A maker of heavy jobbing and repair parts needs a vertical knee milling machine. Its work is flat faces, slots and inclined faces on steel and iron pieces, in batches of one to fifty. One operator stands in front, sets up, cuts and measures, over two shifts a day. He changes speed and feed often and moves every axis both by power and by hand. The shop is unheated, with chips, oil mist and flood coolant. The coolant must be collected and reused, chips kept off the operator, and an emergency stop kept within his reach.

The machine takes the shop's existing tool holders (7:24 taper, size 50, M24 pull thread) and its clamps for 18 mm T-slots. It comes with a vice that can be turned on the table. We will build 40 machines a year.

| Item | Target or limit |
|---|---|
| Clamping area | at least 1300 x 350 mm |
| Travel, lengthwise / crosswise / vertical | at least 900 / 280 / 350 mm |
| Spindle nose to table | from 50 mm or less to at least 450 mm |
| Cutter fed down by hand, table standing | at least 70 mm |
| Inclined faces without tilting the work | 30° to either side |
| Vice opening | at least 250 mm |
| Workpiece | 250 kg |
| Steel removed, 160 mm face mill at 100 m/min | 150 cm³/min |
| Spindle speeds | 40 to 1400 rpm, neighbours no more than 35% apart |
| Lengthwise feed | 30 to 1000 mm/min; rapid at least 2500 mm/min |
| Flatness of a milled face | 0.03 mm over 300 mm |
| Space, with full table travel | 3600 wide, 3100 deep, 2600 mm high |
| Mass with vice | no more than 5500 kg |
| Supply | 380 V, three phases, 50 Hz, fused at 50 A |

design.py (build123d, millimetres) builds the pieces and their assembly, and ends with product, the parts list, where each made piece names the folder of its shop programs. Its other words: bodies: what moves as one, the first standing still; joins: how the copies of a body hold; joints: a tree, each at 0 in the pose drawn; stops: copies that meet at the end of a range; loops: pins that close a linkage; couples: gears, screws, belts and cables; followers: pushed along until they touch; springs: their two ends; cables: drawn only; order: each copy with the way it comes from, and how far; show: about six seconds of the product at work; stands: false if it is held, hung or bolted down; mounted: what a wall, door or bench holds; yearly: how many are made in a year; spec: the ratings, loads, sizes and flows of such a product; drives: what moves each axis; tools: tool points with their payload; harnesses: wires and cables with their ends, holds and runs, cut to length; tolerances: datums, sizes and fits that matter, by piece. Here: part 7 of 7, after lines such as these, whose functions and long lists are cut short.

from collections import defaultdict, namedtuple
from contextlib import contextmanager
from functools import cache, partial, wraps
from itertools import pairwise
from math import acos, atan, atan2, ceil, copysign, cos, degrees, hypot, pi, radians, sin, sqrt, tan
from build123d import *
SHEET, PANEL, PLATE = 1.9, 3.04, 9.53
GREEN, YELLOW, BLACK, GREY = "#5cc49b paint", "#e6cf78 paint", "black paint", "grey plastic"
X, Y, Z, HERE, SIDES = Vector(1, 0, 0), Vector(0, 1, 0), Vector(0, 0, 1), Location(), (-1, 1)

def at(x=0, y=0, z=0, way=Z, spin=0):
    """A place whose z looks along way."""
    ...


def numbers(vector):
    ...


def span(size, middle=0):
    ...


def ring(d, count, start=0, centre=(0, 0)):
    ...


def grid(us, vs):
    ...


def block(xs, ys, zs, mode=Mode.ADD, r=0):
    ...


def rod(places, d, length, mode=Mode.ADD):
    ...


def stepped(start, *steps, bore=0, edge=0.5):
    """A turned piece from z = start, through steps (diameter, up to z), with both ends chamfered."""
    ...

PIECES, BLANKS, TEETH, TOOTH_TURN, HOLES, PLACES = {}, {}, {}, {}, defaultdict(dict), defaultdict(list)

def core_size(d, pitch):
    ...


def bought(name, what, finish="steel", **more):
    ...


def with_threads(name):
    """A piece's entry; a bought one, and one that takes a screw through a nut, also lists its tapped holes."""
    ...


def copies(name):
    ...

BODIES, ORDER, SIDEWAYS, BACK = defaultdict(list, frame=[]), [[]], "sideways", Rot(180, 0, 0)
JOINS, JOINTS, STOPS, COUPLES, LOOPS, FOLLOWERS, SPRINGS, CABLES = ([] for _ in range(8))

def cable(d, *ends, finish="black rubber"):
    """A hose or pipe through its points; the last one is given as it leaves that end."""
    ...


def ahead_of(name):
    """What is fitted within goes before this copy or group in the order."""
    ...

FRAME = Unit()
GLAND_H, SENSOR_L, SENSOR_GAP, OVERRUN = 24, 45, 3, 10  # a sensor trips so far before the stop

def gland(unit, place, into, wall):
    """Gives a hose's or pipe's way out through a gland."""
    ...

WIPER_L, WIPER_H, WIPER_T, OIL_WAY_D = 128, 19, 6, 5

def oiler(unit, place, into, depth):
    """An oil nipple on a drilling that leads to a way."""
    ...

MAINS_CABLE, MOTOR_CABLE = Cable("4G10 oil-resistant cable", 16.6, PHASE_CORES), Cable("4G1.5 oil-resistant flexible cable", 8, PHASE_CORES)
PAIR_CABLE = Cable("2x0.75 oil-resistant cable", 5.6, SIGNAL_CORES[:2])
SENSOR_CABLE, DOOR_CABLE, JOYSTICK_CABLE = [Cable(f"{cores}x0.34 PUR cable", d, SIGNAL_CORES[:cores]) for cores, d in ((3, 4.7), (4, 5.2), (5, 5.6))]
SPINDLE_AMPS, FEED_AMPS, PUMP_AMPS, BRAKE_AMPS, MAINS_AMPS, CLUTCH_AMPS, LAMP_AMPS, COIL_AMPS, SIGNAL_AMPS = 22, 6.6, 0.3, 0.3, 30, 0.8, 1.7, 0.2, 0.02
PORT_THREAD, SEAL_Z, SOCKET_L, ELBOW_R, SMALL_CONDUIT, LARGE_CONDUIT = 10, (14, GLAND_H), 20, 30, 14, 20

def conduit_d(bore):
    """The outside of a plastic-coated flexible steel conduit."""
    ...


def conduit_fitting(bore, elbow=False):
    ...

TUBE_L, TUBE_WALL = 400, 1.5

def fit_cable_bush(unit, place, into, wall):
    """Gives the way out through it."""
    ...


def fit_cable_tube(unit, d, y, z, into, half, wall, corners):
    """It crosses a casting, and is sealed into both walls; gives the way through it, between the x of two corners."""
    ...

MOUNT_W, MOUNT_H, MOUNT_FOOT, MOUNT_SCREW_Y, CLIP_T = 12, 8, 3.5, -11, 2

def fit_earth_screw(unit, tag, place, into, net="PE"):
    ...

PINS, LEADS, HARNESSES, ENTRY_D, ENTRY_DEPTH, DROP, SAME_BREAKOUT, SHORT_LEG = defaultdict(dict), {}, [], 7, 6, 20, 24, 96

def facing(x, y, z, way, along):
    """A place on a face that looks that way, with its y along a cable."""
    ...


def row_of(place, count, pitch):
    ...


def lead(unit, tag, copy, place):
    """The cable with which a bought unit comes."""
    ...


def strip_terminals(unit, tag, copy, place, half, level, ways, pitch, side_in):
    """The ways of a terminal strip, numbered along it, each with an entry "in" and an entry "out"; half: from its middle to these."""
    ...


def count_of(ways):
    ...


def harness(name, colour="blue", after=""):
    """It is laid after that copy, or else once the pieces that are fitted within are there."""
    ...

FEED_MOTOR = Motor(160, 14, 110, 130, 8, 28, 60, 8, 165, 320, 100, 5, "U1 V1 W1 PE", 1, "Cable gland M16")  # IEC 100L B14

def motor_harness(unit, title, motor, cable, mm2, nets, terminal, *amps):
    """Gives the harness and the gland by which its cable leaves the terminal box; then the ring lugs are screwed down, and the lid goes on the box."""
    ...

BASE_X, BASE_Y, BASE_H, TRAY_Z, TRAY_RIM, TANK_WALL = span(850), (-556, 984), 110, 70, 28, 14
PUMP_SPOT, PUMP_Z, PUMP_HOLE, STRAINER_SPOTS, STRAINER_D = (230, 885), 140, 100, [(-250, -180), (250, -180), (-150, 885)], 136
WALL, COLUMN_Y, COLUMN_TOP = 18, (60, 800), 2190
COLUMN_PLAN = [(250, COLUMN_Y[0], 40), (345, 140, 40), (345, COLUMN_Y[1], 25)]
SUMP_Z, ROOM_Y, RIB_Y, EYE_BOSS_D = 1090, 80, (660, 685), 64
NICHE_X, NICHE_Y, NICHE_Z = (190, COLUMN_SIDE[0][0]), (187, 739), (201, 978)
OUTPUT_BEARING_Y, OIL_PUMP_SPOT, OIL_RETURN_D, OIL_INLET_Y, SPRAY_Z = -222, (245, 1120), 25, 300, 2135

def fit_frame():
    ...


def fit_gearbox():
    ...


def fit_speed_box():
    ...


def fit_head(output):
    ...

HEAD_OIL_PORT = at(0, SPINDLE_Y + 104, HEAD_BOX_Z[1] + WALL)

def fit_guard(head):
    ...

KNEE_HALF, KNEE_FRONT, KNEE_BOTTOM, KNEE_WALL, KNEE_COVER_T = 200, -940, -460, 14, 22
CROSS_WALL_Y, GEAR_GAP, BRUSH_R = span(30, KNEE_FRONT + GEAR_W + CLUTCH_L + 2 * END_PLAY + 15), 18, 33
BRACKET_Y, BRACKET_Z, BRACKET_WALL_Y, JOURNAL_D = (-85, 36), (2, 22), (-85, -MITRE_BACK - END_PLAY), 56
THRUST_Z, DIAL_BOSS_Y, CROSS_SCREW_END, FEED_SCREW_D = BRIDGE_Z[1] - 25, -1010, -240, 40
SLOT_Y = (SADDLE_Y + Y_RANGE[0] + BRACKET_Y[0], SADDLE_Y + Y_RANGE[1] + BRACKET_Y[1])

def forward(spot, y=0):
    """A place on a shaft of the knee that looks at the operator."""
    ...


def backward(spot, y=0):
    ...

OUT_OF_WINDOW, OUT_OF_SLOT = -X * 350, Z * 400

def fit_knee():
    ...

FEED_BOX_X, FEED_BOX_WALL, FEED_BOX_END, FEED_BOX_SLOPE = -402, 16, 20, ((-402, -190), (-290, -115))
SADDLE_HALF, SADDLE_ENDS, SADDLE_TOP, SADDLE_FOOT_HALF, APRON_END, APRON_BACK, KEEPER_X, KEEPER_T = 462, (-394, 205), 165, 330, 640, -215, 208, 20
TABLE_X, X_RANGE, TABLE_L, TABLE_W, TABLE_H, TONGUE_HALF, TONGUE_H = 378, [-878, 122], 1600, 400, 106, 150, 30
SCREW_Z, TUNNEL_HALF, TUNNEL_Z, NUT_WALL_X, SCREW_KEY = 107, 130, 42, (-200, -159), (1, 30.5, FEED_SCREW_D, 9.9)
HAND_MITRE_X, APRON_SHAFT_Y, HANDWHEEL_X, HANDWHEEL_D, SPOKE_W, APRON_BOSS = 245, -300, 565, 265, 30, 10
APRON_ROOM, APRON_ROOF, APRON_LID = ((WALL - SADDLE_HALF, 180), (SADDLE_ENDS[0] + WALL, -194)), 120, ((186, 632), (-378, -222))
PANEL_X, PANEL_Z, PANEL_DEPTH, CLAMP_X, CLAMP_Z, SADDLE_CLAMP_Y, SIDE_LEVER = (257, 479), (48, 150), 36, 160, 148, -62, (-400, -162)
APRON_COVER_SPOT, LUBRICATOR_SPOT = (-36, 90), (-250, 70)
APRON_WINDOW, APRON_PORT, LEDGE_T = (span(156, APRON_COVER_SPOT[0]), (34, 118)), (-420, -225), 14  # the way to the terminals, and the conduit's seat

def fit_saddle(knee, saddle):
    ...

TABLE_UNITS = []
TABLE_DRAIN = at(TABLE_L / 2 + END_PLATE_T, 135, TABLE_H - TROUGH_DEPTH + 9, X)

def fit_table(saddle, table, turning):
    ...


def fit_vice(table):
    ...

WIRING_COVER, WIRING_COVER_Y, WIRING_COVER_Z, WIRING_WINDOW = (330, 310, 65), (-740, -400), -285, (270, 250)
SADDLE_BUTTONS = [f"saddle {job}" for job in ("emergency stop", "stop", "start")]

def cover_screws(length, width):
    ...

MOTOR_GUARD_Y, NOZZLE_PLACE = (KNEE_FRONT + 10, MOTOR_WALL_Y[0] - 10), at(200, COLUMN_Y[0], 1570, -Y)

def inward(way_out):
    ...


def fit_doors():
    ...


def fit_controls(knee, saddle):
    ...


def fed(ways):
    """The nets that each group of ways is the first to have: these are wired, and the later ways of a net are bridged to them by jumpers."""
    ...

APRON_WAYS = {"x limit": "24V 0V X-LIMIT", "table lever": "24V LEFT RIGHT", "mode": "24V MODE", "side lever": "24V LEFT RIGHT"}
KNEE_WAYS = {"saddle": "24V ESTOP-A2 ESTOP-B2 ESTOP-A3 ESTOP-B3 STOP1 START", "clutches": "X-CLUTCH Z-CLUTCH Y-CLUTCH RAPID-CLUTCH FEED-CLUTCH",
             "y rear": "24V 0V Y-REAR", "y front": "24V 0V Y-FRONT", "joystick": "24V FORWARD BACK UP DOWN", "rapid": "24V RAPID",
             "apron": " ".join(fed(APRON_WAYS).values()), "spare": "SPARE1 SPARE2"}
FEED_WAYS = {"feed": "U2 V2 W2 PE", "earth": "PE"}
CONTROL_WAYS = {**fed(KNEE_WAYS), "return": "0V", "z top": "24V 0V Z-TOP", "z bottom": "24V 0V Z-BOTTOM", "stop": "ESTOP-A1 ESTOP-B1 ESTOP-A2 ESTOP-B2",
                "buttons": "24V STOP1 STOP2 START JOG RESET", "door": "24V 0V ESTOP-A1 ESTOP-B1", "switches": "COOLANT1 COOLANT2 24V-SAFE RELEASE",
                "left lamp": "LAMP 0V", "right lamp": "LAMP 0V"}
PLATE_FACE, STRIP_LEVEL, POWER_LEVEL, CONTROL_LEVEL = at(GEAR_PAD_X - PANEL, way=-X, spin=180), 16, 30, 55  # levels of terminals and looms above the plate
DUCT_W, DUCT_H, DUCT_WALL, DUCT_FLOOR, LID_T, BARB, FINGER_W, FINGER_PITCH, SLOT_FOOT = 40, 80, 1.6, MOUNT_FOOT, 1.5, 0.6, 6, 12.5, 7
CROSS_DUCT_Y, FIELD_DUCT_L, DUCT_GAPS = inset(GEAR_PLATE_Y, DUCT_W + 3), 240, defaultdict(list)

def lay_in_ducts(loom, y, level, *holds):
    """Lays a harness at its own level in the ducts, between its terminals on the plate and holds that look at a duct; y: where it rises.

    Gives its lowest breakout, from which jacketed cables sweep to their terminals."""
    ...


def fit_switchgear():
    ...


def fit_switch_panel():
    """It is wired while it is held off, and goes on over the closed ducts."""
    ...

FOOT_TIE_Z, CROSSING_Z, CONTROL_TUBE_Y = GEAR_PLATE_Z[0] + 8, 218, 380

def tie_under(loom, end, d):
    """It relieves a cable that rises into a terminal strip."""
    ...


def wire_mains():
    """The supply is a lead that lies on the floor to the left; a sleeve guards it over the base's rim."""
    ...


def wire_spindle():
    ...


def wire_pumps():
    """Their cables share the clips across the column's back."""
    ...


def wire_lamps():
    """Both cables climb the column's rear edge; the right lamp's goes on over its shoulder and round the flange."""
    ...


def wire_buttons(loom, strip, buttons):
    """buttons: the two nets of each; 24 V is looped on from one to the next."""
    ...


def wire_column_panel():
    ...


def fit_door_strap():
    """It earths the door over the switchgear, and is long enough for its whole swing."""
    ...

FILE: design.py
# ================================================================ Wiring of knee and saddle

BLOCK_W, BLOCK_H, BLOCK_LEVEL, BLOCK_EAR, BLOCK_FOOT = 40, 34, 20, 12, 6
BLOCKS = {"X4": ("Terminal block", KNEE_WAYS, 5, "2.5 mm2 with plug-in jumpers, 24 V 16 A"), "X5": ("Motor terminal block", FEED_WAYS, 8, "4 mm2, covered, with two earth ways, 380 V 32 A"),
          "X6": ("Apron terminal block", APRON_WAYS, 5, "2.5 mm2 with plug-in jumpers, 24 V 16 A")}
# In the wiring box, as (y, z) from its middle: the terminal blocks, and the ways in through the knee's wall and, by y alone, through the box's floor
BLOCK_SPOTS, WALL_ENTRIES = {"X4": (-25, -30), "X5": (112, -60)}, {"brushes": (-75, 100), "sensors": (-47, 100), "lever box": (-15, 100), "apron": (128, 100), "motor": (95, 60)}
FLOOR_ENTRIES, FLOOR_ENTRY_X, LOOM_Z = {"saddle": -118, "control": 20, "feed": 108}, 28, -76
BOX_FACE = at(KNEE_HALF, WIRING_COVER_Y[0], WIRING_COVER_Z, X)
WIRE_WAY_D = core_size(20, 1.5)  # the fitting's tapping hole goes on up to the saddle's buttons


def terminal_block_body(length):
    with BuildPart() as part:
        block(span(length + 2 * BLOCK_EAR), span(BLOCK_W / 2), (0, BLOCK_FOOT), r=2)
        block(span(length), span(BLOCK_W), (0, BLOCK_H))
    return part.part


def fit_terminal_block(unit, tag, place, into, wall=0):
    """Its side "in" lies toward the place's -y."""
    name, ways, pitch, what = BLOCKS[tag]
    count = count_of(ways)
    bought(name, f"terminal block, {count} ways, {what}", GREY, grams=8 * count)(terminal_block_body, count * pitch)
    copy = unit.fit(name, place, 60)
    unit.screws(place, grid(span(count * pitch + BLOCK_EAR), (0,)), 4, [(copy, BLOCK_FOOT)], into, wall=wall)
    strip_terminals(unit, tag, copy, place, BLOCK_W / 2, BLOCK_LEVEL, ways, pitch, -1)
    for y in span(BLOCK_W / 2):
        unit.hole(copy, row_of(place * Pos(0, y, BLOCK_H), count, pitch), pitch - 1, 3)


def tie_in_knee(loom, knee, x, y, z, way, along, wall=KNEE_WALL):
    """A mount inside the knee, whose hole is made from the outside; it comes in through the slot or the open floor."""
    place, slot = facing(x, y, z, way, along), SLOT_Y[0] + 30 < y < SLOT_Y[1] - 30
    if wall > KNEE_WALL:
        knee.hole("Knee-1", place * at(0, MOUNT_SCREW_Y, -wall, -Z), 6, wall - KNEE_WALL)
    return loom.tie(knee, place, 5, "Knee-1", KNEE_WALL, [X * -x * abs(way.X) + way * 1, OUT_OF_SLOT] if slot else [Vector(-x * (abs(x) > 120) / 3, -770 - y, 0), -Z * 500])


def wire_inside_knee(knee, box):
    """Brushes and sensors are wired along the walls while the casting is still empty, and the feed motor gets its lead on the bench."""
    inner = KNEE_HALF - KNEE_WALL
    with ahead_of("nut bracket"):
        for tag, spot in BLOCK_SPOTS.items():
            fit_terminal_block(box, tag, Pos(*spot), "Knee-1", KNEE_WALL)
        with harness("Clutch brushes") as loom:
            for net in KNEE_WAYS["clutches"].split():
                loom.wires(net, net.lower(), "X4 clutches out", amps=CLUTCH_AMPS, kind="PTFE")
            pillar = tie_in_knee(loom, knee, 16 - inner, -340, -130, X, Z, KNEE_WALL + 14)
            left = [tie_in_knee(loom, knee, -inner, y, LOOM_Z, X, Y) for y in (-420, -540, -660, -780)]
            across = [tie_in_knee(loom, knee, x, CROSS_WALL_Y[1], z, Y, X, CROSS_WALL_Y[1] - CROSS_WALL_Y[0]) for x, z in ((-125, LOOM_Z), (-45, -30), (55, -30), (155, -55))]
            loom.run(pillar, *left, *across, cover="sleeve")
            for net, tie, length in zip(KNEE_WAYS["clutches"].split(), (across[2], across[0], across[3], pillar, pillar), (65, 75, 60, 80, 80)):
                loom.run(net.lower(), tie, cut=length)
            bush, last = fit_cable_bush(box, Pos(*WALL_ENTRIES["brushes"]), "Knee-1", KNEE_WALL), loom.tie(box, Pos(-65, 50) * Rot(0, 0, 180), 5, "Knee-1", KNEE_WALL)
            loom.run(across[-1], *bush, last, cut=220, cover="sleeve")
            loom.run(last, "X4 clutches out", cut=60)
        with harness("Y limits") as loom:
            right = [tie_in_knee(loom, knee, inner, y, LOOM_Z, -X, Y) for y in (-450, -595, -740)]
            bush, last = fit_cable_bush(box, Pos(*WALL_ENTRIES["sensors"]), "Knee-1", KNEE_WALL), loom.tie(box, Pos(-42, 45) * Rot(0, 0, 180), 2 * SENSOR_CABLE.d, "Knee-1", KNEE_WALL)
            loom.run(*right)
            loom.run(right[-1], *bush, last, cut=210)
            for group, tie, length in (("y rear", right[-1], 53), ("y front", right[0], 57)):
                loom.cable(SENSOR_CABLE, KNEE_WAYS[group], group, f"X4 {group} out")
                loom.run(group, tie, cut=115)
                loom.run(last, f"X4 {group} out", cut=length)
        bush = fit_cable_bush(box, Pos(*WALL_ENTRIES["motor"]), "Knee-1", KNEE_WALL)
    with ahead_of("Motor pinion 46-1"), motor_harness(knee, "Feed motor", FEED_MOTOR, MOTOR_CABLE, 1.5, FEED_WAYS["feed"], "X5 feed out", FEED_AMPS) as (loom, way_out):
        loom.run(way_out, *bush, "X5 feed out", cut=285)


def in_floor(loom, box, name, bore=SMALL_CONDUIT):
    """The way out of the wiring box into a hanging conduit."""
    return loom.port(box, conduit_fitting(bore), at(FLOOR_ENTRIES[name], -WIRING_COVER[1] / 2, FLOOR_ENTRY_X, -Y), "Wiring box-1", 12)


def in_chamfer(loom, along, z, bore):
    """The way out of the right niche, through an elbow on the column's front corner."""
    (x0, y0, _), (x1, y1, _) = COLUMN_PLAN[:2]
    edge = Vector(x1 - x0, y1 - y0).normalized()
    return loom.port(FRAME, conduit_fitting(bore, True), facing(*(Vector(x0, y0, z) + edge * along), edge.cross(Z), Z), "Column-1", WALL + 6)


def ties_in_niche(loom, d, *spots):
    """spots: y, z and the way that the cable runs there."""
    return [loom.tie(FRAME, facing(NICHE_X[0], y, z, X, along), d, "Column-1") for y, z, along in spots]


def wire_knee(box):
    """Two conduits hang from the column to the knee: one for the feed motor, one for 24 V."""
    with harness("Feed supply") as loom:
        loom.cable(MOTOR_CABLE, FEED_WAYS["feed"], "X2 feed out", "X5 feed in", FEED_AMPS)
        first = tie_under(loom, "X2 feed out", MOTOR_CABLE.d)
        x, y, _ = loom.spot(first)[0]
        tube = fit_cable_tube(FRAME, 25, y, CROSSING_Z, "Column-1", NICHE_X[0], WALL, (x, TUBE_L / 2 + 20))
        ties = ties_in_niche(loom, MOTOR_CABLE.d, *[(y, z, Z) for z in (310, 460, 610, 760)], (y - 90, 890, -Y), (y - 230, 890, -Y))
        elbow, floor = in_chamfer(loom, 40, 900, SMALL_CONDUIT), in_floor(loom, box, "feed")
        loom.dress(first, *tube, numbers(loom.spot(ties[0])[0] - Z * 20), ties[0], **{"in": "Cable tube 25-1"})
        loom.run(*ties)
        loom.run(ties[-1], *elbow, cut=282)
        loom.run(elbow[-1], (290, -60, 480), (255, -400, 260), floor[-1], cut=1270, cover=f"conduit {SMALL_CONDUIT}")
        loom.run(*floor[::-1], "X5 feed in", cut=94)
    with harness("Knee earth") as loom:
        fit_earth_screw(box, "knee", Pos(130, 25) * Rot(0, 0, 90), "Knee-1")
        loom.wires("PE", "X5 earth out", "knee", 1.5)
        loom.dress("X5 earth out", "knee")
    with harness("Knee control") as loom:
        # The clutches' current returns through their shafts and the casting
        fit_earth_screw(box, "return", Pos(-40, -117) * Rot(0, 0, -90), "Knee-1", "0V")
        loom.wires("0V", "X3 return out", "return", 1.5, 2 * CLUTCH_AMPS)
        for group, nets in fed(KNEE_WAYS).items():
            loom.wires(nets, f"X3 {group} out", f"X4 {group} in", amps={"clutches": CLUTCH_AMPS}.get(group, 0.1))
        for group in ("z top", "z bottom"):
            loom.cable(SENSOR_CABLE, CONTROL_WAYS[group], group, f"X3 {group} out")
        hub = lay_in_ducts(loom, CONTROL_TUBE_Y, CONTROL_LEVEL)
        DUCT_GAPS["Field duct"].append((-1, -CONTROL_TUBE_Y, DUCT_W))
        ties = ties_in_niche(loom, 17, (CONTROL_TUBE_Y, 270, Z), (300, 410, Z - Y), (220, 560, Z), (220, 700, Z))
        tube = fit_cable_tube(FRAME, 32, CONTROL_TUBE_Y, CROSSING_Z, "Column-1", NICHE_X[0], WALL, [loom.spot(key)[0].X for key in (hub, ties[0])])
        elbow, floor = in_chamfer(loom, 82, 820, LARGE_CONDUIT), in_floor(loom, box, "control", LARGE_CONDUIT)
        loom.dress(hub, *tube, ties[0], **{"in": "Cable tube 32-1"})
        loom.run(*ties, cover="ties")
        loom.run(ties[-1], *elbow, cut=290, cover="ties")
        for end, length in (("X3 z top out", 61), ("X3 z bottom out", 67)):
            loom.run(hub, end, cut=length)
        loom.run(ties[2], "z top", cut=210)
        loom.run(ties[3], (205, 170, 900), "z bottom", cut=308)
        loom.run(elbow[-1], (330, -40, 460), (290, -440, 240), floor[-1], cut=1255, cover=f"conduit {LARGE_CONDUIT}")
        trunk = loom.hold("trunk", box, at(FLOOR_ENTRIES["control"], -78, BLOCK_LEVEL, X))
        loom.dress(*floor[::-1], trunk)
        loom.fan_out(trunk, [key for key in loom.ends if key.split()[0] in ("X4", "return")])


def wire_lever_box(knee, box):
    y, z = tuple(BOX_FACE.position + Vector(0, *WALL_ENTRIES["lever box"]))[1:]
    with ahead_of("lever box"), harness("Lever box") as loom:
        places = (knee, facing(-KNEE_HALF, y - 55, z, -X, -Y)), (box, Pos(WALL_ENTRIES["lever box"][0], 45) * Rot(0, 0, 180))
        ties = [loom.tie(unit, place, 2 * PAIR_CABLE.d, "Knee-1", KNEE_WALL) for unit, place in places]
        tube = fit_cable_tube(knee, 25, y, z, "Knee-1", KNEE_HALF, KNEE_WALL, [loom.spot(tie)[0].X for tie in ties])
        loom.dress(ties[0], *tube, ties[1], **{"in": "Cable tube 25-2"})
        for cable, group, device, outer, inner in ((JOYSTICK_CABLE, "joystick", "joystick", 96, 54), (PAIR_CABLE, "rapid", "rapid.1 2", 135, 62)):
            loom.cable(cable, KNEE_WAYS[group], device, f"X4 {group} out")
            loom.run(group, ties[0], cut=outer)
            loom.run(ties[1], f"X4 {group} out", cut=inner)


def wire_saddle_panel(saddle, box):
    x, y, floor_z = PANEL_X[1] - 30, SADDLE_ENDS[0] + PANEL_DEPTH - 14, PANEL_Z[0] + 20
    with ahead_of("saddle panel"), harness("Saddle panel") as loom:
        loom.wires("ESTOP-A2 ESTOP-B2 ESTOP-A3 ESTOP-B3", "X4 saddle out", "saddle emergency stop.1 3 2 4")
        wire_buttons(loom, "X4 saddle out", {"saddle stop": "24V STOP1", "saddle start": "24V START"})
        floor, below = in_floor(loom, box, "saddle"), loom.port(saddle, conduit_fitting(SMALL_CONDUIT), at(x, y, BRACKET_Z[1], -Z), "Saddle-1", 14)
        saddle.hole("Saddle-1", at(x, y, BRACKET_Z[1], -Z), WIRE_WAY_D, floor_z + 4 - BRACKET_Z[1])
        tie = loom.tie(saddle, facing(x - 45, SADDLE_ENDS[0] + PANEL_DEPTH, floor_z + 10, -Y, X), 7, "Saddle-1")
        loom.dress("X4 saddle out", *[box.point(*spot) for spot in ((-90, 20, BLOCK_LEVEL), (-132, 20, BLOCK_LEVEL), (-132, -80, BLOCK_LEVEL), (FLOOR_ENTRIES["saddle"], -120, FLOOR_ENTRY_X))], *floor)
        loom.run(floor[-1], (340, -880, 340), below[-1], cut=815, cover=f"conduit {SMALL_CONDUIT}")
        loom.run(below[-1], saddle.point(x, y, floor_z), tie, cut=120)
        for tag, length in zip(SADDLE_BUTTONS, (130, 75, 85)):
            loom.run(tie, tag, cut=length)


def wire_apron(knee, saddle, box):
    """A conduit crosses the knee, and hangs from the feed box to the saddle's left end. The terminals lie behind the apron's cover."""
    back, entry = APRON_ROOM[1][1], Pos(*WALL_ENTRIES["apron"])
    fit_terminal_block(saddle, "X6", facing(-60, back, sum(APRON_WINDOW[1]) / 2, -Y, X), "Saddle-1")
    with harness("Apron") as loom:
        for group, nets in fed(APRON_WAYS).items():
            loom.wires(nets, "X4 apron out", f"X6 {group} in", amps=0.1)
        loom.cable(SENSOR_CABLE, APRON_WAYS["side lever"], "side lever", "X6 side lever in")
        with ahead_of("nut bracket"):
            right, left = [loom.port(box, "Conduit gland", place, "Knee-1", KNEE_WALL) for place in (entry, entry * at(z=-2 * KNEE_HALF, way=-Z))]
        clip = loom.clip(knee, facing(FEED_BOX_X, -470, -275, -X, Z), conduit_d(SMALL_CONDUIT), "Feed box-1")
        elbow = loom.port(saddle, conduit_fitting(SMALL_CONDUIT, True), facing(*APRON_PORT, BRACKET_Z[1], -Z, X), "Saddle-1", LEDGE_T)
        with ahead_of("Way lubricator-1"):
            tie = loom.tie(saddle, facing(LUBRICATOR_SPOT[0] - MOUNT_SCREW_Y, back, LUBRICATOR_SPOT[1], -Y, X), 9, "Saddle-1", then=[-X * 120, -Z * 150])
        trunk = loom.hold("trunk", saddle, at(-112, back - BLOCK_LEVEL, 70))
        loom.dress("X4 apron out", *[box.point(*spot) for spot in ((25, 30, BLOCK_LEVEL), (40, 100, 45), (WALL_ENTRIES["apron"][0], 100, 45))], right[-1])
        conduit = {"cover": f"conduit {SMALL_CONDUIT}"}
        loom.run(right[-1], left[-1], **conduit)
        loom.run(left[-1], (-370, -590, 735), clip, cut=355, **conduit)
        loom.run(clip, (-500, -600, 390), (-575, -740, 760), elbow[-1], cut=995, **conduit)
        loom.run(*elbow[::-1], tie, cut=280, cover="sleeve")
        loom.run("side lever", saddle.point(SIDE_LEVER[0], back, 88), tie, cut=228)
        loom.run(tie, "X6 side lever in", cut=157)
        loom.run(tie, trunk, cut=133, cover="sleeve")
        loom.fan_out(trunk, [f"X6 {group} in" for group in fed(APRON_WAYS)])
    for group, cable, device, length in (("x limit", SENSOR_CABLE, "x limit", 49), ("table lever", SENSOR_CABLE, "table lever", 130), ("mode", PAIR_CABLE, "mode.1 2", 228)):
        with harness(group.capitalize()) as loom:
            loom.cable(cable, APRON_WAYS[group], device, f"X6 {group} out")
            loom.run(group, f"X6 {group} out", cut=length)


def fit_wiring(knee, saddle):
    box = knee.on(BOX_FACE)
    wire_inside_knee(knee, box)
    with ahead_of("column panel"):
        for name, y in zip(("Wiring box", "Wiring cover"), WIRING_COVER_Y):
            face = at(KNEE_HALF, y, WIRING_COVER_Z, X)
            knee.screws(face, cover_screws(*WIRING_COVER[:2]), 8, [(knee.fit(name, face, 60), WIRING_COVER[2])], "Knee-1", sink=10, wall=KNEE_WALL)
        wire_mains()
        wire_spindle()
        wire_knee(box)
    wire_column_panel()
    wire_saddle_panel(saddle, box)
    wire_lever_box(knee, box)
    wire_apron(knee, saddle, box)
    wire_pumps()
    wire_lamps()
    fit_switch_panel()
    mouth, face = Pos(0, 0, WIRING_COVER[2]), forward(APRON_COVER_SPOT, SADDLE_ENDS[0])
    box.screws(mouth, grid(span(WIRING_WINDOW[0] + 22), span(WIRING_WINDOW[1] - 40)), 5, [(box.fit("Wiring lid", mouth, 30), SHEET)], "Wiring box-1", wall=10, length=10)
    saddle.screws(face, grid(span(180), span(100)), 5, [(saddle.fit("Apron cover", face), PANEL)], "Saddle-1")


# ================================================================ Pumps, hoses and pipes

LUBE_PIPE, OIL_PIPE, HOSE = 4, 8, 14
PUMP_LEADS = {"coolant": at(-48, 0, 150, -X), "oil": Rot(0, 0, 60) * at(0, 38, 140, Y)}


def pump_body(lead_at, *steps):
    """It comes with its cable, which leaves through a gland."""
    with BuildPart() as part:
        stepped(*steps)
        rod(lead_at * Pos(0, 0, -5), 20, GLAND_H + 5)
    return part.part


make_coolant_pump = bought("Coolant pump", "immersion coolant pump 380 V 90 W, 25 l/min, with cable", GREEN, grams=4500)(
    pump_body, PUMP_LEADS["coolant"], TANK_WALL + 8 - PUMP_Z, (PUMP_HOLE - 4, 0), (PUMP_HOLE + 40, 10), (96, 190))
make_oil_pump = bought("Oil pump", "flanged gear pump with motor 380 V 90 W, 3 l/min, with cable", GREEN, grams=4000)(pump_body, PUMP_LEADS["oil"], 0, (110, 10), (76, 170))


def fit_pumps():
    seats = {"coolant": at(*PUMP_SPOT, PUMP_Z), "oil": backward(OIL_PUMP_SPOT, COLUMN_Y[1])}
    pumps = [FRAME.fit("Coolant pump", seats["coolant"])]
    FRAME.screws(seats["coolant"], ring(PUMP_HOLE + 20, 4, 45), 8, [(pumps[0], 10)], "Base-1")
    pumps.append(FRAME.fit("Oil pump", seats["oil"]))
    FRAME.screws(seats["oil"], ring(94, 3, 90), 8, [(pumps[1], 10)], "Column-1", wall=WALL)
    FRAME.hole("Column-1", seats["oil"] * Pos(0, 15), 16, WALL)
    for (title, seat), pump in zip(seats.items(), pumps):
        lead(FRAME, f"{title} pump", pump, seat * PUMP_LEADS[title] * Pos(0, 0, GLAND_H))
    return pumps


def fit_pipes(saddle, table, head, pump, oil_pump):
    via = lambda x, y, z, way: FRAME.end(at(x, y, z, way))
    # Coolant: tank, pump, tap and nozzle; back from the table's troughs through a hose, the tray and its strainers
    FRAME.screw_in("Coolant nozzle", NOZZLE_PLACE, "Column-1", ROOM_Y - COLUMN_Y[0], way=20)
    cable(HOSE, gland(FRAME, at(PUMP_SPOT[0] + 48, PUMP_SPOT[1], PUMP_Z + 36, X), pump, 14)[1], via(400, 850, 500, Z), via(370, 800, 1080, Z), via(370, 200, 1300, -Y),
          FRAME.end(NOZZLE_PLACE * at(16, 0, 30, X)))
    cable(HOSE, table.end(TABLE_DRAIN, GLAND_H), via(900, -330, 420, -X), via(360, -230, TRAY_Z, Z))
    # Oil: from the sump up to the column's roof, where two spray pipes have a jet over each pair of gears; a branch serves the head's mitres, and runs back through the neck
    under_roof, roof = gland(FRAME, at(0, OIL_INLET_Y, COLUMN_TOP), "Column-1", WALL)
    for side, wall in zip(SIDES, (ROOM_Y, (sum(RIB_Y) - EYE_BOSS_D) / 2)):
        cable(OIL_PIPE, *inward([under_roof, roof]), via(0, OIL_INLET_Y + side * 40, SPRAY_Z, Y * side), via(0, wall, SPRAY_Z, -Y * side), finish="copper")
    cable(OIL_PIPE, gland(FRAME, backward(OIL_PUMP_SPOT, COLUMN_Y[1]) * at(0, -38, 50, -Y), oil_pump, 14)[1], via(265, 830, 2000, Z), via(150, 700, COLUMN_TOP + 50, -Y), roof, finish="copper")
    cable(HOSE, roof, via(0, -150, COLUMN_TOP + 160, -Y), head.end(HEAD_OIL_PORT, GLAND_H), finish="grey rubber")
    port = at(LUBRICATOR_SPOT[0], APRON_ROOM[1][1] - 3, APRON_ROOF, -Z)
    saddle.hole("Saddle-1", port, OIL_WAY_D, SADDLE_TOP - APRON_ROOF)
    cable(LUBE_PIPE, saddle.end(backward(LUBRICATOR_SPOT, SADDLE_ENDS[0] + 110)), saddle.end(port), finish="copper")
    oiler(saddle, at(-SADDLE_HALF, 186, SADDLE_TOP - 15, -X), "Saddle-1", 155)
    saddle.hole("Saddle-1", at(150 - SADDLE_HALF, 186, SADDLE_TOP), OIL_WAY_D, 16)
    # Oil ways to the gap between the table's nuts, to the upright shaft and to the journals of both sliding mitres
    journal, floor = sum(BRACKET_WALL_Y) / 2, (BRACKET_Z[1] + TUNNEL_Z) / 2
    oiler(saddle, backward((sum(NUT_WALL_X) / 2, SCREW_Z + 12), SADDLE_ENDS[1]), "Saddle-1", SADDLE_ENDS[1] - FEED_SCREW_D / 2)
    oiler(saddle, backward((journal, floor), SADDLE_ENDS[1]), "Saddle-1", SADDLE_ENDS[1] + OIL_WAY_D)
    oiler(saddle, at(SADDLE_HALF, 0, floor, X), "Saddle-1", SADDLE_HALF - OIL_WAY_D)
    for k, x in enumerate((journal, HAND_MITRE_X + journal)):
        saddle.hole("Saddle-1", at(x, 0, TUNNEL_Z), OIL_WAY_D, TUNNEL_Z - floor + 1)
        saddle.hole(f"Mitre pedestal-{k + 1}", at(x, 0, TUNNEL_Z, -Z), OIL_WAY_D, SCREW_Z - TUNNEL_Z - JOURNAL_D / 2 + 1)


# ================================================================ The machine

fit_frame()
OUTPUT = fit_gearbox()
fit_speed_box()
KNEE, SADDLE = fit_knee()
fit_saddle(KNEE, SADDLE)
TABLE = fit_table(SADDLE, *TABLE_UNITS)
HEAD = fit_head(OUTPUT)
fit_guard(HEAD)
fit_vice(TABLE)
fit_switchgear()
fit_controls(KNEE, SADDLE)
PUMPS = fit_pumps()
fit_wiring(KNEE, SADDLE)
fit_pipes(SADDLE, TABLE, HEAD, *PUMPS)
fit_doors()
fit_door_strap()

if __name__ == "__main__":
    assembly = Compound(children=[
        *copies("Base"),  # Base
        *copies("Nut M20"),  # Nut M20
        *copies("Bolt M20x100"),  # Bolt M20x100
        *copies("Strainer"),  # Strainer
        *copies("Cap screw M6x10"),  # Cap screw M6x10
        *copies("Column"),  # Column
        *copies("Bolt M24x80"),  # Bolt M24x80
        *copies("Lifting eye"),  # Lifting eye
        *copies("Drain plug"),  # Drain plug
        *copies("Filler"),  # Filler
        *copies("Sight glass"),  # Sight glass
        *copies("Bearing plate"),  # Bearing plate
        *copies("Output shaft"),  # Output shaft
        *copies("Range wheel 31"),  # Range wheel 31
        *copies("Set screw M8x12"),  # Set screw M8x12
        *copies("Range wheel 78"),  # Range wheel 78
        *copies("Bearing 6310 inner ring"),  # Bearing 6310 inner ring
        *copies("Bearing 6310 outer ring"),  # Bearing 6310 outer ring
        *copies("Heavy shaft"),  # Heavy shaft
        *copies("Range cluster"),  # Range cluster
        *copies("Range rim 69"),  # Range rim 69
        *copies("Second cluster"),  # Second cluster
        *copies("Second rim 66"),  # Second rim 66
        *copies("Second rim 52"),  # Second rim 52
        *copies("Light shaft"),  # Light shaft
        *copies("First wheel 63"),  # First wheel 63
        *copies("Set screw M8x10"),  # Set screw M8x10
        *copies("First wheel 53"),  # First wheel 53
        *copies("First wheel 58"),  # First wheel 58
        *copies("Second wheel 53"),  # Second wheel 53
        *copies("Second wheel 24"),  # Second wheel 24
        *copies("Second wheel 38"),  # Second wheel 38
        *copies("Bearing 6308 inner ring"),  # Bearing 6308 inner ring
        *copies("Bearing 6308 outer ring"),  # Bearing 6308 outer ring
        *copies("Input wheel 47"),  # Input wheel 47
        *copies("First cluster"),  # First cluster
        *copies("First rim 37"),  # First rim 37
        *copies("First rim 32"),  # First rim 32
        *copies("Input shaft"),  # Input shaft
        *copies("Input wheel 23"),  # Input wheel 23
        *copies("Input claws"),  # Input claws
        *copies("Pin 12x100"),  # Pin 12x100
        *copies("Cap screw M12x35"),  # Cap screw M12x35
        *copies("Way plug"),  # Way plug
        *copies("Second shift tube"),  # Second shift tube
        *copies("Second fork"),  # Second fork
        *copies("Shift rod"),  # Shift rod
        *copies("Plunger ball"),  # Plunger ball
        *copies("Plunger body"),  # Plunger body
        *copies("First shift tube"),  # First shift tube
        *copies("First fork"),  # First fork
        *copies("Range shift tube"),  # Range shift tube
        *copies("Range fork"),  # Range fork
        *copies("Rear cover"),  # Rear cover
        *copies("Main motor case"),  # Main motor case
        *copies("Main motor shaft"),  # Main motor shaft
        *copies("Motor claws"),  # Motor claws
        *copies("Bolt M16x40"),  # Bolt M16x40
        *copies("Speed box"),  # Speed box
        *copies("Range stem"),  # Range stem
        *copies("Range lever"),  # Range lever
        *copies("Pin 12x60"),  # Pin 12x60
        *copies("Pin 10x20"),  # Pin 10x20
        *copies("Speed dial"),  # Speed dial
        *copies("Set screw M6x16"),  # Set screw M6x16
        *copies("First stem"),  # First stem
        *copies("First lever"),  # First lever
        *copies("Pin 12x50"),  # Pin 12x50
        *copies("Pin 10x30"),  # Pin 10x30
        *copies("Speed ring"),  # Speed ring
        *copies("Set screw M8x30"),  # Set screw M8x30
        *copies("Second stem"),  # Second stem
        *copies("Second lever"),  # Second lever
        *copies("Pin 12x40"),  # Pin 12x40
        *copies("Pin 10x40"),  # Pin 10x40
        *copies("Speed knob"),  # Speed knob
        *copies("Pin 6x16"),  # Pin 6x16
        *copies("Side cover"),  # Side cover
        *copies("Cap screw M10x25"),  # Cap screw M10x25
        *copies("Pin 20x40"),  # Pin 20x40
        *copies("Limit sensor"),  # Limit sensor
        *copies("Knee"),  # Knee
        *copies("Bush 25x30"),  # Bush 25x30
        *copies("Bush 25x20"),  # Bush 25x20
        *copies("Bush 20x20"),  # Bush 20x20
        *copies("Clutch brush"),  # Clutch brush
        *copies("Long clutch brush"),  # Long clutch brush
        *copies("Nut bracket"),  # Nut bracket

        *copies("Splined mitre"),  # Splined mitre
        *copies("Circlip"),  # Circlip
        *copies("Feed nut"),  # Feed nut
        *copies("Cap screw M8x25"),  # Cap screw M8x25
        *copies("Bush 40x25"),  # Bush 40x25
        *copies("Lift wheel"),  # Lift wheel
        *copies("Thrust 51208 housing washer"),  # Thrust 51208 housing washer
        *copies("Thrust 51208 shaft washer"),  # Thrust 51208 shaft washer
        *copies("Lift screw"),  # Lift screw
        *copies("Lift pinion"),  # Lift pinion
        *copies("Pinned gear 51"),  # Pinned gear 51
        *copies("Pinned gear 34"),  # Pinned gear 34
        *copies("Lift shaft"),  # Lift shaft
        *copies("Pin 8x40"),  # Pin 8x40
        *copies("Crank shaft"),  # Crank shaft
        *copies("Thrust 51105 housing washer"),  # Thrust 51105 housing washer
        *copies("Thrust 51105 shaft washer"),  # Thrust 51105 shaft washer
        *copies("Table shaft"),  # Table shaft
        *copies("Cross screw"),  # Cross screw
        *copies("Clutch magnet"),  # Clutch magnet
        *copies("Loose gear 60"),  # Loose gear 60
        *copies("Clutch cup"),  # Clutch cup
        *copies("Cap screw M6x25"),  # Cap screw M6x25
        *copies("Loose gear 45"),  # Loose gear 45
        *copies("Loose gear 89"),  # Loose gear 89
        *copies("Bush 25x35"),  # Bush 25x35
        *copies("Cap screw M6x40"),  # Cap screw M6x40
        *copies("Loose gear 92"),  # Loose gear 92
        *copies("Feed motor case"),  # Feed motor case
        *copies("Feed motor shaft"),  # Feed motor shaft
        *copies("Motor pinion 46"),  # Motor pinion 46
        *copies("Set screw M6x6"),  # Set screw M6x6
        *copies("Cap screw M8x30"),  # Cap screw M8x30
        *copies("Shaft collar"),  # Shaft collar
        *copies("Main feed shaft"),  # Main feed shaft
        *copies("Pinned gear 40"),  # Pinned gear 40
        *copies("Knee cover"),  # Knee cover
        *copies("Bush 25x16"),  # Bush 25x16
        *copies("Lock nut M25"),  # Lock nut M25
        *copies("Pedestal"),  # Pedestal
        *copies("Lift nut"),  # Lift nut
        *copies("Cap screw M16x45"),  # Cap screw M16x45
        *copies("Left strip"),  # Left strip
        *copies("Knee gib"),  # Knee gib
        *copies("Collar screw"),  # Collar screw
        *copies("Oil nipple"),  # Oil nipple
        *copies("Cap screw M16x60"),  # Cap screw M16x60
        *copies("Way wiper"),  # Way wiper
        *copies("Cap screw M5x16"),  # Cap screw M5x16
        *copies("Right strip"),  # Right strip
        *copies("Feed dial"),  # Feed dial
        *copies("Set screw M6x20"),  # Set screw M6x20
        *copies("Declutch spring"),  # Declutch spring
        *copies("Handwheel"),  # Handwheel
        *copies("Crank"),  # Crank
        *copies("Crank arm"),  # Crank arm
        *copies("Feed box"),  # Feed box
        *copies("Bearing plug"),  # Bearing plug
        *copies("Feed plate"),  # Feed plate
        *copies("Feed gear shaft"),  # Feed gear shaft
        *copies("Feed wheel 34"),  # Feed wheel 34
        *copies("Feed wheel 25"),  # Feed wheel 25
        *copies("Feed wheel 30"),  # Feed wheel 30
        *copies("Feed wheel 65"),  # Feed wheel 65
        *copies("Bearing 6202 inner ring"),  # Bearing 6202 inner ring
        *copies("Bearing 6202 outer ring"),  # Bearing 6202 outer ring
        *copies("Feed wheel 52"),  # Feed wheel 52
        *copies("Feed wheel 26"),  # Feed wheel 26
        *copies("Feed wheel 39"),  # Feed wheel 39
        *copies("Fine feed cluster"),  # Fine feed cluster
        *copies("Fine feed rim 53"),  # Fine feed rim 53
        *copies("Fine feed rim 48"),  # Fine feed rim 48
        *copies("Feed range cluster"),  # Feed range cluster
        *copies("Feed range rim 60"),  # Feed range rim 60
        *copies("Coarse feed cluster"),  # Coarse feed cluster
        *copies("Coarse feed rim 52"),  # Coarse feed rim 52
        *copies("Coarse feed rim 39"),  # Coarse feed rim 39
        *copies("Feed output wheel 72"),  # Feed output wheel 72
        *copies("Feed output wheel 30"),  # Feed output wheel 30
        *copies("Feed output wheel 18"),  # Feed output wheel 18
        *copies("Fine feed fork"),  # Fine feed fork
        *copies("Feed range fork"),  # Feed range fork
        *copies("Coarse feed fork"),  # Coarse feed fork
        *copies("Cap screw M8x35"),  # Cap screw M8x35
        *copies("Rack guide"),  # Rack guide
        *copies("Cap screw M8x90"),  # Cap screw M8x90
        *copies("Fine feed rack"),  # Fine feed rack
        *copies("Nut M10"),  # Nut M10
        *copies("Short rack"),  # Short rack
        *copies("Rack pinion"),  # Rack pinion
        *copies("Pivot screw"),  # Pivot screw
        *copies("Feed range rack"),  # Feed range rack
        *copies("Coarse feed rack"),  # Coarse feed rack
        *copies("Selector shaft"),  # Selector shaft
        *copies("Selector disc"),  # Selector disc
        *copies("Selector drum"),  # Selector drum
        *copies("Set screw M8x8"),  # Set screw M8x8
        *copies("Feed selector dial"),  # Feed selector dial
        *copies("Feed knob"),  # Feed knob
        *copies("Feed box lid"),  # Feed box lid
        *copies("Cap screw M6x20"),  # Cap screw M6x20
        *copies("Cap screw M10x30"),  # Cap screw M10x30
        *copies("Pin 8x30"),  # Pin 8x30
        *copies("Mitre"),  # Mitre
        *copies("Upright shaft"),  # Upright shaft
        *copies("Pin 6x35"),  # Pin 6x35
        *copies("Chip shield"),  # Chip shield
        *copies("Saddle"),  # Saddle
        *copies("Cap screw M12x40"),  # Cap screw M12x40
        *copies("Keeper"),  # Keeper
        *copies("Saddle gib"),  # Saddle gib
        *copies("Mitre pedestal"),  # Mitre pedestal
        *copies("Keyed mitre"),  # Keyed mitre
        *copies("Cross shaft"),  # Cross shaft
        *copies("Apron shaft"),  # Apron shaft
        *copies("Handwheel shaft"),  # Handwheel shaft
        *copies("Pin 20x20"),  # Pin 20x20
        *copies("Apron lid"),  # Apron lid
        *copies("Cap screw M5x10"),  # Cap screw M5x10
        *copies("Short lever"),  # Short lever
        *copies("Table"),  # Table
        *copies("T-bolt M10x40"),  # T-bolt M10x40
        *copies("Trip dog"),  # Trip dog
        *copies("Table gib"),  # Table gib
        *copies("Table screw"),  # Table screw
        *copies("Left table bracket"),  # Left table bracket
        *copies("Cap screw M12x30"),  # Cap screw M12x30
        *copies("Right table bracket"),  # Right table bracket
        *copies("Gland"),  # Gland
        *copies("Table clamp screw"),  # Table clamp screw
        *copies("Clamp pad"),  # Clamp pad
        *copies("Saddle clamp screw"),  # Saddle clamp screw
        *copies("Long lever"),  # Long lever
        *copies("Pin 16x100"),  # Pin 16x100
        *copies("Necked T-bolt M16x80"),  # Necked T-bolt M16x80
        *copies("Head"),  # Head
        *copies("Crown sector"),  # Crown sector
        *copies("Quill"),  # Quill
        *copies("Spindle"),  # Spindle
        *copies("Bearing NN3020 inner ring"),  # Bearing NN3020 inner ring
        *copies("Bearing NN3020 outer ring"),  # Bearing NN3020 outer ring
        *copies("Lock nut M100"),  # Lock nut M100
        *copies("Bearing 7016 inner ring"),  # Bearing 7016 inner ring
        *copies("Bearing 7016 outer ring"),  # Bearing 7016 outer ring
        *copies("Lock nut M80"),  # Lock nut M80
        *copies("Bearing retainer"),  # Bearing retainer
        *copies("Nose cap"),  # Nose cap
        *copies("Cap screw M8x20"),  # Cap screw M8x20
        *copies("Drive key"),  # Drive key
        *copies("Quill nut"),  # Quill nut
        *copies("Quill screw"),  # Quill screw
        *copies("Quill shaft"),  # Quill shaft
        *copies("Quill dial"),  # Quill dial
        *copies("Pin 6x32"),  # Pin 6x32
        *copies("Front block"),  # Front block
        *copies("Scale plate"),  # Scale plate
        *copies("Cap screw M5x12"),  # Cap screw M5x12
        *copies("Badge plate"),  # Badge plate
        *copies("Cotter"),  # Cotter
        *copies("Pin 8x75"),  # Pin 8x75
        *copies("Quill clamp screw"),  # Quill clamp screw
        *copies("Top cover"),  # Top cover
        *copies("Spindle mitre"),  # Spindle mitre
        *copies("Bearing 6016 inner ring"),  # Bearing 6016 inner ring
        *copies("Bearing 6016 outer ring"),  # Bearing 6016 outer ring
        *copies("Drawbar cap"),  # Drawbar cap
        *copies("Nut M16"),  # Nut M16
        *copies("Cutter"),  # Cutter
        *copies("Drawbar"),  # Drawbar
        *copies("Output mitre"),  # Output mitre
        *copies("Swivel pinion"),  # Swivel pinion
        *copies("Swivel shaft"),  # Swivel shaft
        *copies("Pin 8x35"),  # Pin 8x35
        *copies("Pin 12x70"),  # Pin 12x70
        *copies("Head bar"),  # Head bar
        *copies("Cap screw M8x40"),  # Cap screw M8x40
        *copies("Pin 8x20"),  # Pin 8x20
        *copies("Friction washer"),  # Friction washer
        *copies("Guard link"),  # Guard link
        *copies("Guard"),  # Guard
        *copies("Guard window"),  # Guard window
        *copies("Nut M5"),  # Nut M5
        *copies("Bow handle"),  # Bow handle
        *copies("Cap screw M6x12"),  # Cap screw M6x12
        *copies("Guard bar"),  # Guard bar
        *copies("T-bolt M16x65"),  # T-bolt M16x65
        *copies("Vice base"),  # Vice base
        *copies("Necked T-bolt M16x65"),  # Necked T-bolt M16x65
        *copies("Vice body"),  # Vice body
        *copies("Vice jaw"),  # Vice jaw
        *copies("Jaw keeper"),  # Jaw keeper
        *copies("Cap screw M12x65"),  # Cap screw M12x65
        *copies("Jaw plate"),  # Jaw plate
        *copies("Cap screw M12x25"),  # Cap screw M12x25
        *copies("Vice screw"),  # Vice screw
        *copies("Switchgear plate"),  # Switchgear plate
        *copies("Rail"),  # Rail
        *copies("Cap screw M5x6"),  # Cap screw M5x6
        *copies("Rail stop"),  # Rail stop
        *copies("Earth bar"),  # Earth bar
        *copies("Main breaker"),  # Main breaker
        *copies("Spindle overload"),  # Spindle overload
        *copies("Feed overload"),  # Feed overload
        *copies("Pump overload"),  # Pump overload
        *copies("Control breaker"),  # Control breaker
        *copies("Power supply"),  # Power supply
        *copies("Contactor"),  # Contactor
        *copies("Safety relay"),  # Safety relay
        *copies("Feed controller"),  # Feed controller
        *copies("Fuse terminals"),  # Fuse terminals
        *copies("Mains terminals"),  # Mains terminals
        *copies("Terminal strip"),  # Terminal strip
        *copies("Control terminals"),  # Control terminals
        *copies("Busbar"),  # Busbar
        *copies("Field duct"),  # Field duct
        *copies("Cap screw M4x6"),  # Cap screw M4x6
        *copies("Lower duct"),  # Lower duct
        *copies("Middle duct"),  # Middle duct
        *copies("Upper duct"),  # Upper duct
        *copies("Front duct"),  # Front duct
        *copies("Rear duct"),  # Rear duct
        *copies("Cap screw M8x16"),  # Cap screw M8x16
        *copies("Lock washer"),  # Lock washer
        *copies("Earth lug"),  # Earth lug
        *copies("Bolt M10x20"),  # Bolt M10x20
        *copies("Panel spacer"),  # Panel spacer
        *copies("Column panel"),  # Column panel
        *copies("Emergency stop"),  # Emergency stop
        *copies("Panel nut"),  # Panel nut
        *copies("Push button"),  # Push button
        *copies("Saddle panel"),  # Saddle panel
        *copies("Mode plate"),  # Mode plate
        *copies("Selector switch"),  # Selector switch
        *copies("Way lubricator"),  # Way lubricator
        *copies("Lever switch body"),  # Lever switch body
        *copies("Lever switch spindle"),  # Lever switch spindle
        *copies("Motor guard"),  # Motor guard
        *copies("Lever box"),  # Lever box
        *copies("Joystick body"),  # Joystick body
        *copies("Joystick"),  # Joystick
        *copies("Cap screw M8x70"),  # Cap screw M8x70
        *copies("Left lamp"),  # Left lamp
        *copies("Lamp shade"),  # Lamp shade
        *copies("Right lamp"),  # Right lamp
        *copies("Coolant pump"),  # Coolant pump
        *copies("Oil pump"),  # Oil pump
        *copies("Terminal block"),  # Terminal block
        *copies("Cap screw M4x12"),  # Cap screw M4x12
        *copies("Motor terminal block"),  # Motor terminal block
        *copies("Tie mount"),  # Tie mount
        *copies("Cap screw M4x10"),  # Cap screw M4x10
        *copies("Cable bush"),  # Cable bush
        *copies("Lock washer M5"),  # Lock washer M5
        *copies("Ring lug M5"),  # Ring lug M5
        *copies("Cable gland M16"),  # Cable gland M16
        *copies("Feed motor lid"),  # Feed motor lid
        *copies("Wiring box"),  # Wiring box
        *copies("Cap screw M8x65"),  # Cap screw M8x65
        *copies("Wiring cover"),  # Wiring cover
        *copies("Mains gland"),  # Mains gland
        *copies("Lock washer M6"),  # Lock washer M6
        *copies("Ring lug M6"),  # Ring lug M6
        *copies("Cable gland M25"),  # Cable gland M25
        *copies("Cable clip 16"),  # Cable clip 16
        *copies("Main motor lid"),  # Main motor lid
        *copies("Cable tube 25"),  # Cable tube 25
        *copies("Conduit elbow 14"),  # Conduit elbow 14
        *copies("Conduit fitting 14"),  # Conduit fitting 14
        *copies("Bolt M6x12"),  # Bolt M6x12
        *copies("Cable tube 32"),  # Cable tube 32
        *copies("Conduit elbow 20"),  # Conduit elbow 20
        *copies("Conduit fitting 20"),  # Conduit fitting 20
        *copies("Apron terminal block"),  # Apron terminal block
        *copies("Conduit gland"),  # Conduit gland
        *copies("Cable clip 20"),  # Cable clip 20
        *copies("Cable clip 8"),  # Cable clip 8
        *copies("Cable gland M20"),  # Cable gland M20
        *copies("Cable clip 12"),  # Cable clip 12
        *copies("Cable clip 6"),  # Cable clip 6
        *copies("Switch panel"),  # Switch panel
        *copies("Earth stud"),  # Earth stud
        *copies("Nut M6"),  # Nut M6
        *copies("Isolator body"),  # Isolator body
        *copies("Isolator"),  # Isolator
        *copies("Door switch"),  # Door switch
        *copies("Duct lid 240"),  # Duct lid 240
        *copies("Duct lid 440"),  # Duct lid 440
        *copies("Duct lid 550"),  # Duct lid 550
        *copies("Duct lid 420"),  # Duct lid 420
        *copies("Wiring lid"),  # Wiring lid
        *copies("Apron cover"),  # Apron cover
        *copies("Coolant nozzle"),  # Coolant nozzle
        *copies("Hinge foot"),  # Hinge foot
        *copies("Cap screw M5x20"),  # Cap screw M5x20
        *copies("Latch handle"),  # Latch handle
        *copies("Latch tongue"),  # Latch tongue
        *copies("Left door"),  # Left door
        *copies("Hinge barrel"),  # Hinge barrel
        *copies("Latch body"),  # Latch body
        *copies("Right door"),  # Right door
    ])

product = {
    "name": "Vertical knee milling machine, table 1600 x 400",
    "yearly": 40,
    "pieces": {name: with_threads(name) for name in PLACES},
    "bodies": dict(BODIES),
    "joins": JOINS,
    "joints": JOINTS,
    "stops": STOPS,
    "loops": LOOPS,
    "couples": COUPLES,
    "followers": FOLLOWERS,
    "springs": SPRINGS,
    # Dowel holes are reamed through both pieces, once these are aligned and screwed down
    "tolerances": {"together": [["Feed box", "Feed plate"], ["Knee", "Feed box"], ["Knee", "Knee cover"], ["Saddle", "Nut bracket"], ["Table", "Left table bracket"], ["Table", "Right table bracket"]]},
    # Mains 380 V, three phases and earth, 30 A: terminals X1, isolator Q0, main breaker Q1, then a protection switch and a contactor for each motor, and the strip X2.
    #   Spindle motor 22 A: Q2 and K1; its spring brake: K5. Feed motor 6.6 A: Q3, and K2 and K3, interlocked, one for each direction.
    #   Coolant pump 0.3 A: Q4 and K4. Oil pump 0.3 A: Q5; it runs while the isolator is on. Earth: a bar, lugs on column, knee, switch panel and door, and a core in every motor's cable.
    # Control 24 V, 10 A, from G1 behind Q6, through the fuses F1 to the strip X3. Both emergency stops and the door's switch lie in the safety relay K0, which drops all contactors and clutches.
    #   The feed controller A1 reads buttons, lever switches, joystick and five limit sensors, and closes one axis clutch with the feed or rapid clutch (0.8 A each).
    #   Two lamps, 1.7 A each. Knee and saddle are reached by hanging conduits, through the blocks X4 and X5 in the knee's wiring box and X6 in the apron.
    "harnesses": HARNESSES,
    "cables": CABLES,
    "order": ORDER[0],
    # The spindle as geared for 404 rpm; the axes in rapid
    "drives": [
        {"joint": "spindle", "by": ["Main motor case-1", "Main motor shaft-1"], "rated": 230, "peak": 460, "speed": 2420, "brake": True},
        {"joint": "x axis", "by": ["Feed motor case-1", "Feed motor shaft-1"], "rated": 12000, "peak": 20000, "speed": 49},
        {"joint": "y axis", "by": ["Feed motor case-1", "Feed motor shaft-1"], "rated": 12000, "peak": 20000, "speed": 49, "with": "x axis"},
        {"joint": "z axis", "by": ["Feed motor case-1", "Feed motor shaft-1"], "rated": 32000, "peak": 45000, "speed": 16, "with": "x axis"},
    ],
    "tools": [{"on": "Table-1", "at": TABLE.point(-TABLE_X, 0, TABLE_H), "payload_kg": 300}],
    "stands": False,
    "mounted": ["Base-1"],
    "show": [
        {"move": {"z axis": -150, "spindle": 360}, "seconds": 1.5},
        {"move": {"x axis": -600, "spindle": 1440}, "seconds": 2.5, "steady": True},
        {"move": {"y axis": 90, "spindle": 1800}, "seconds": 1, "steady": True},
        {"move": {"quill": -45, "spindle": 2160}, "seconds": 1, "steady": True},
    ],
    # Mass: dry, with the vice
    "spec": {"size": [None, 2750, 2340], "grams": 4550000, "volts": 380, "watts": 14500, "mates": [["Spindle-1", "SK50 spindle"], ["Table-1", "T-slot 18"]],
             "loads": [{"on": "Table-1", "newtons": 3000, "way": [0, 0, -1], "at": TABLE.point(-TABLE_X, 0, TABLE_H)}]},
}
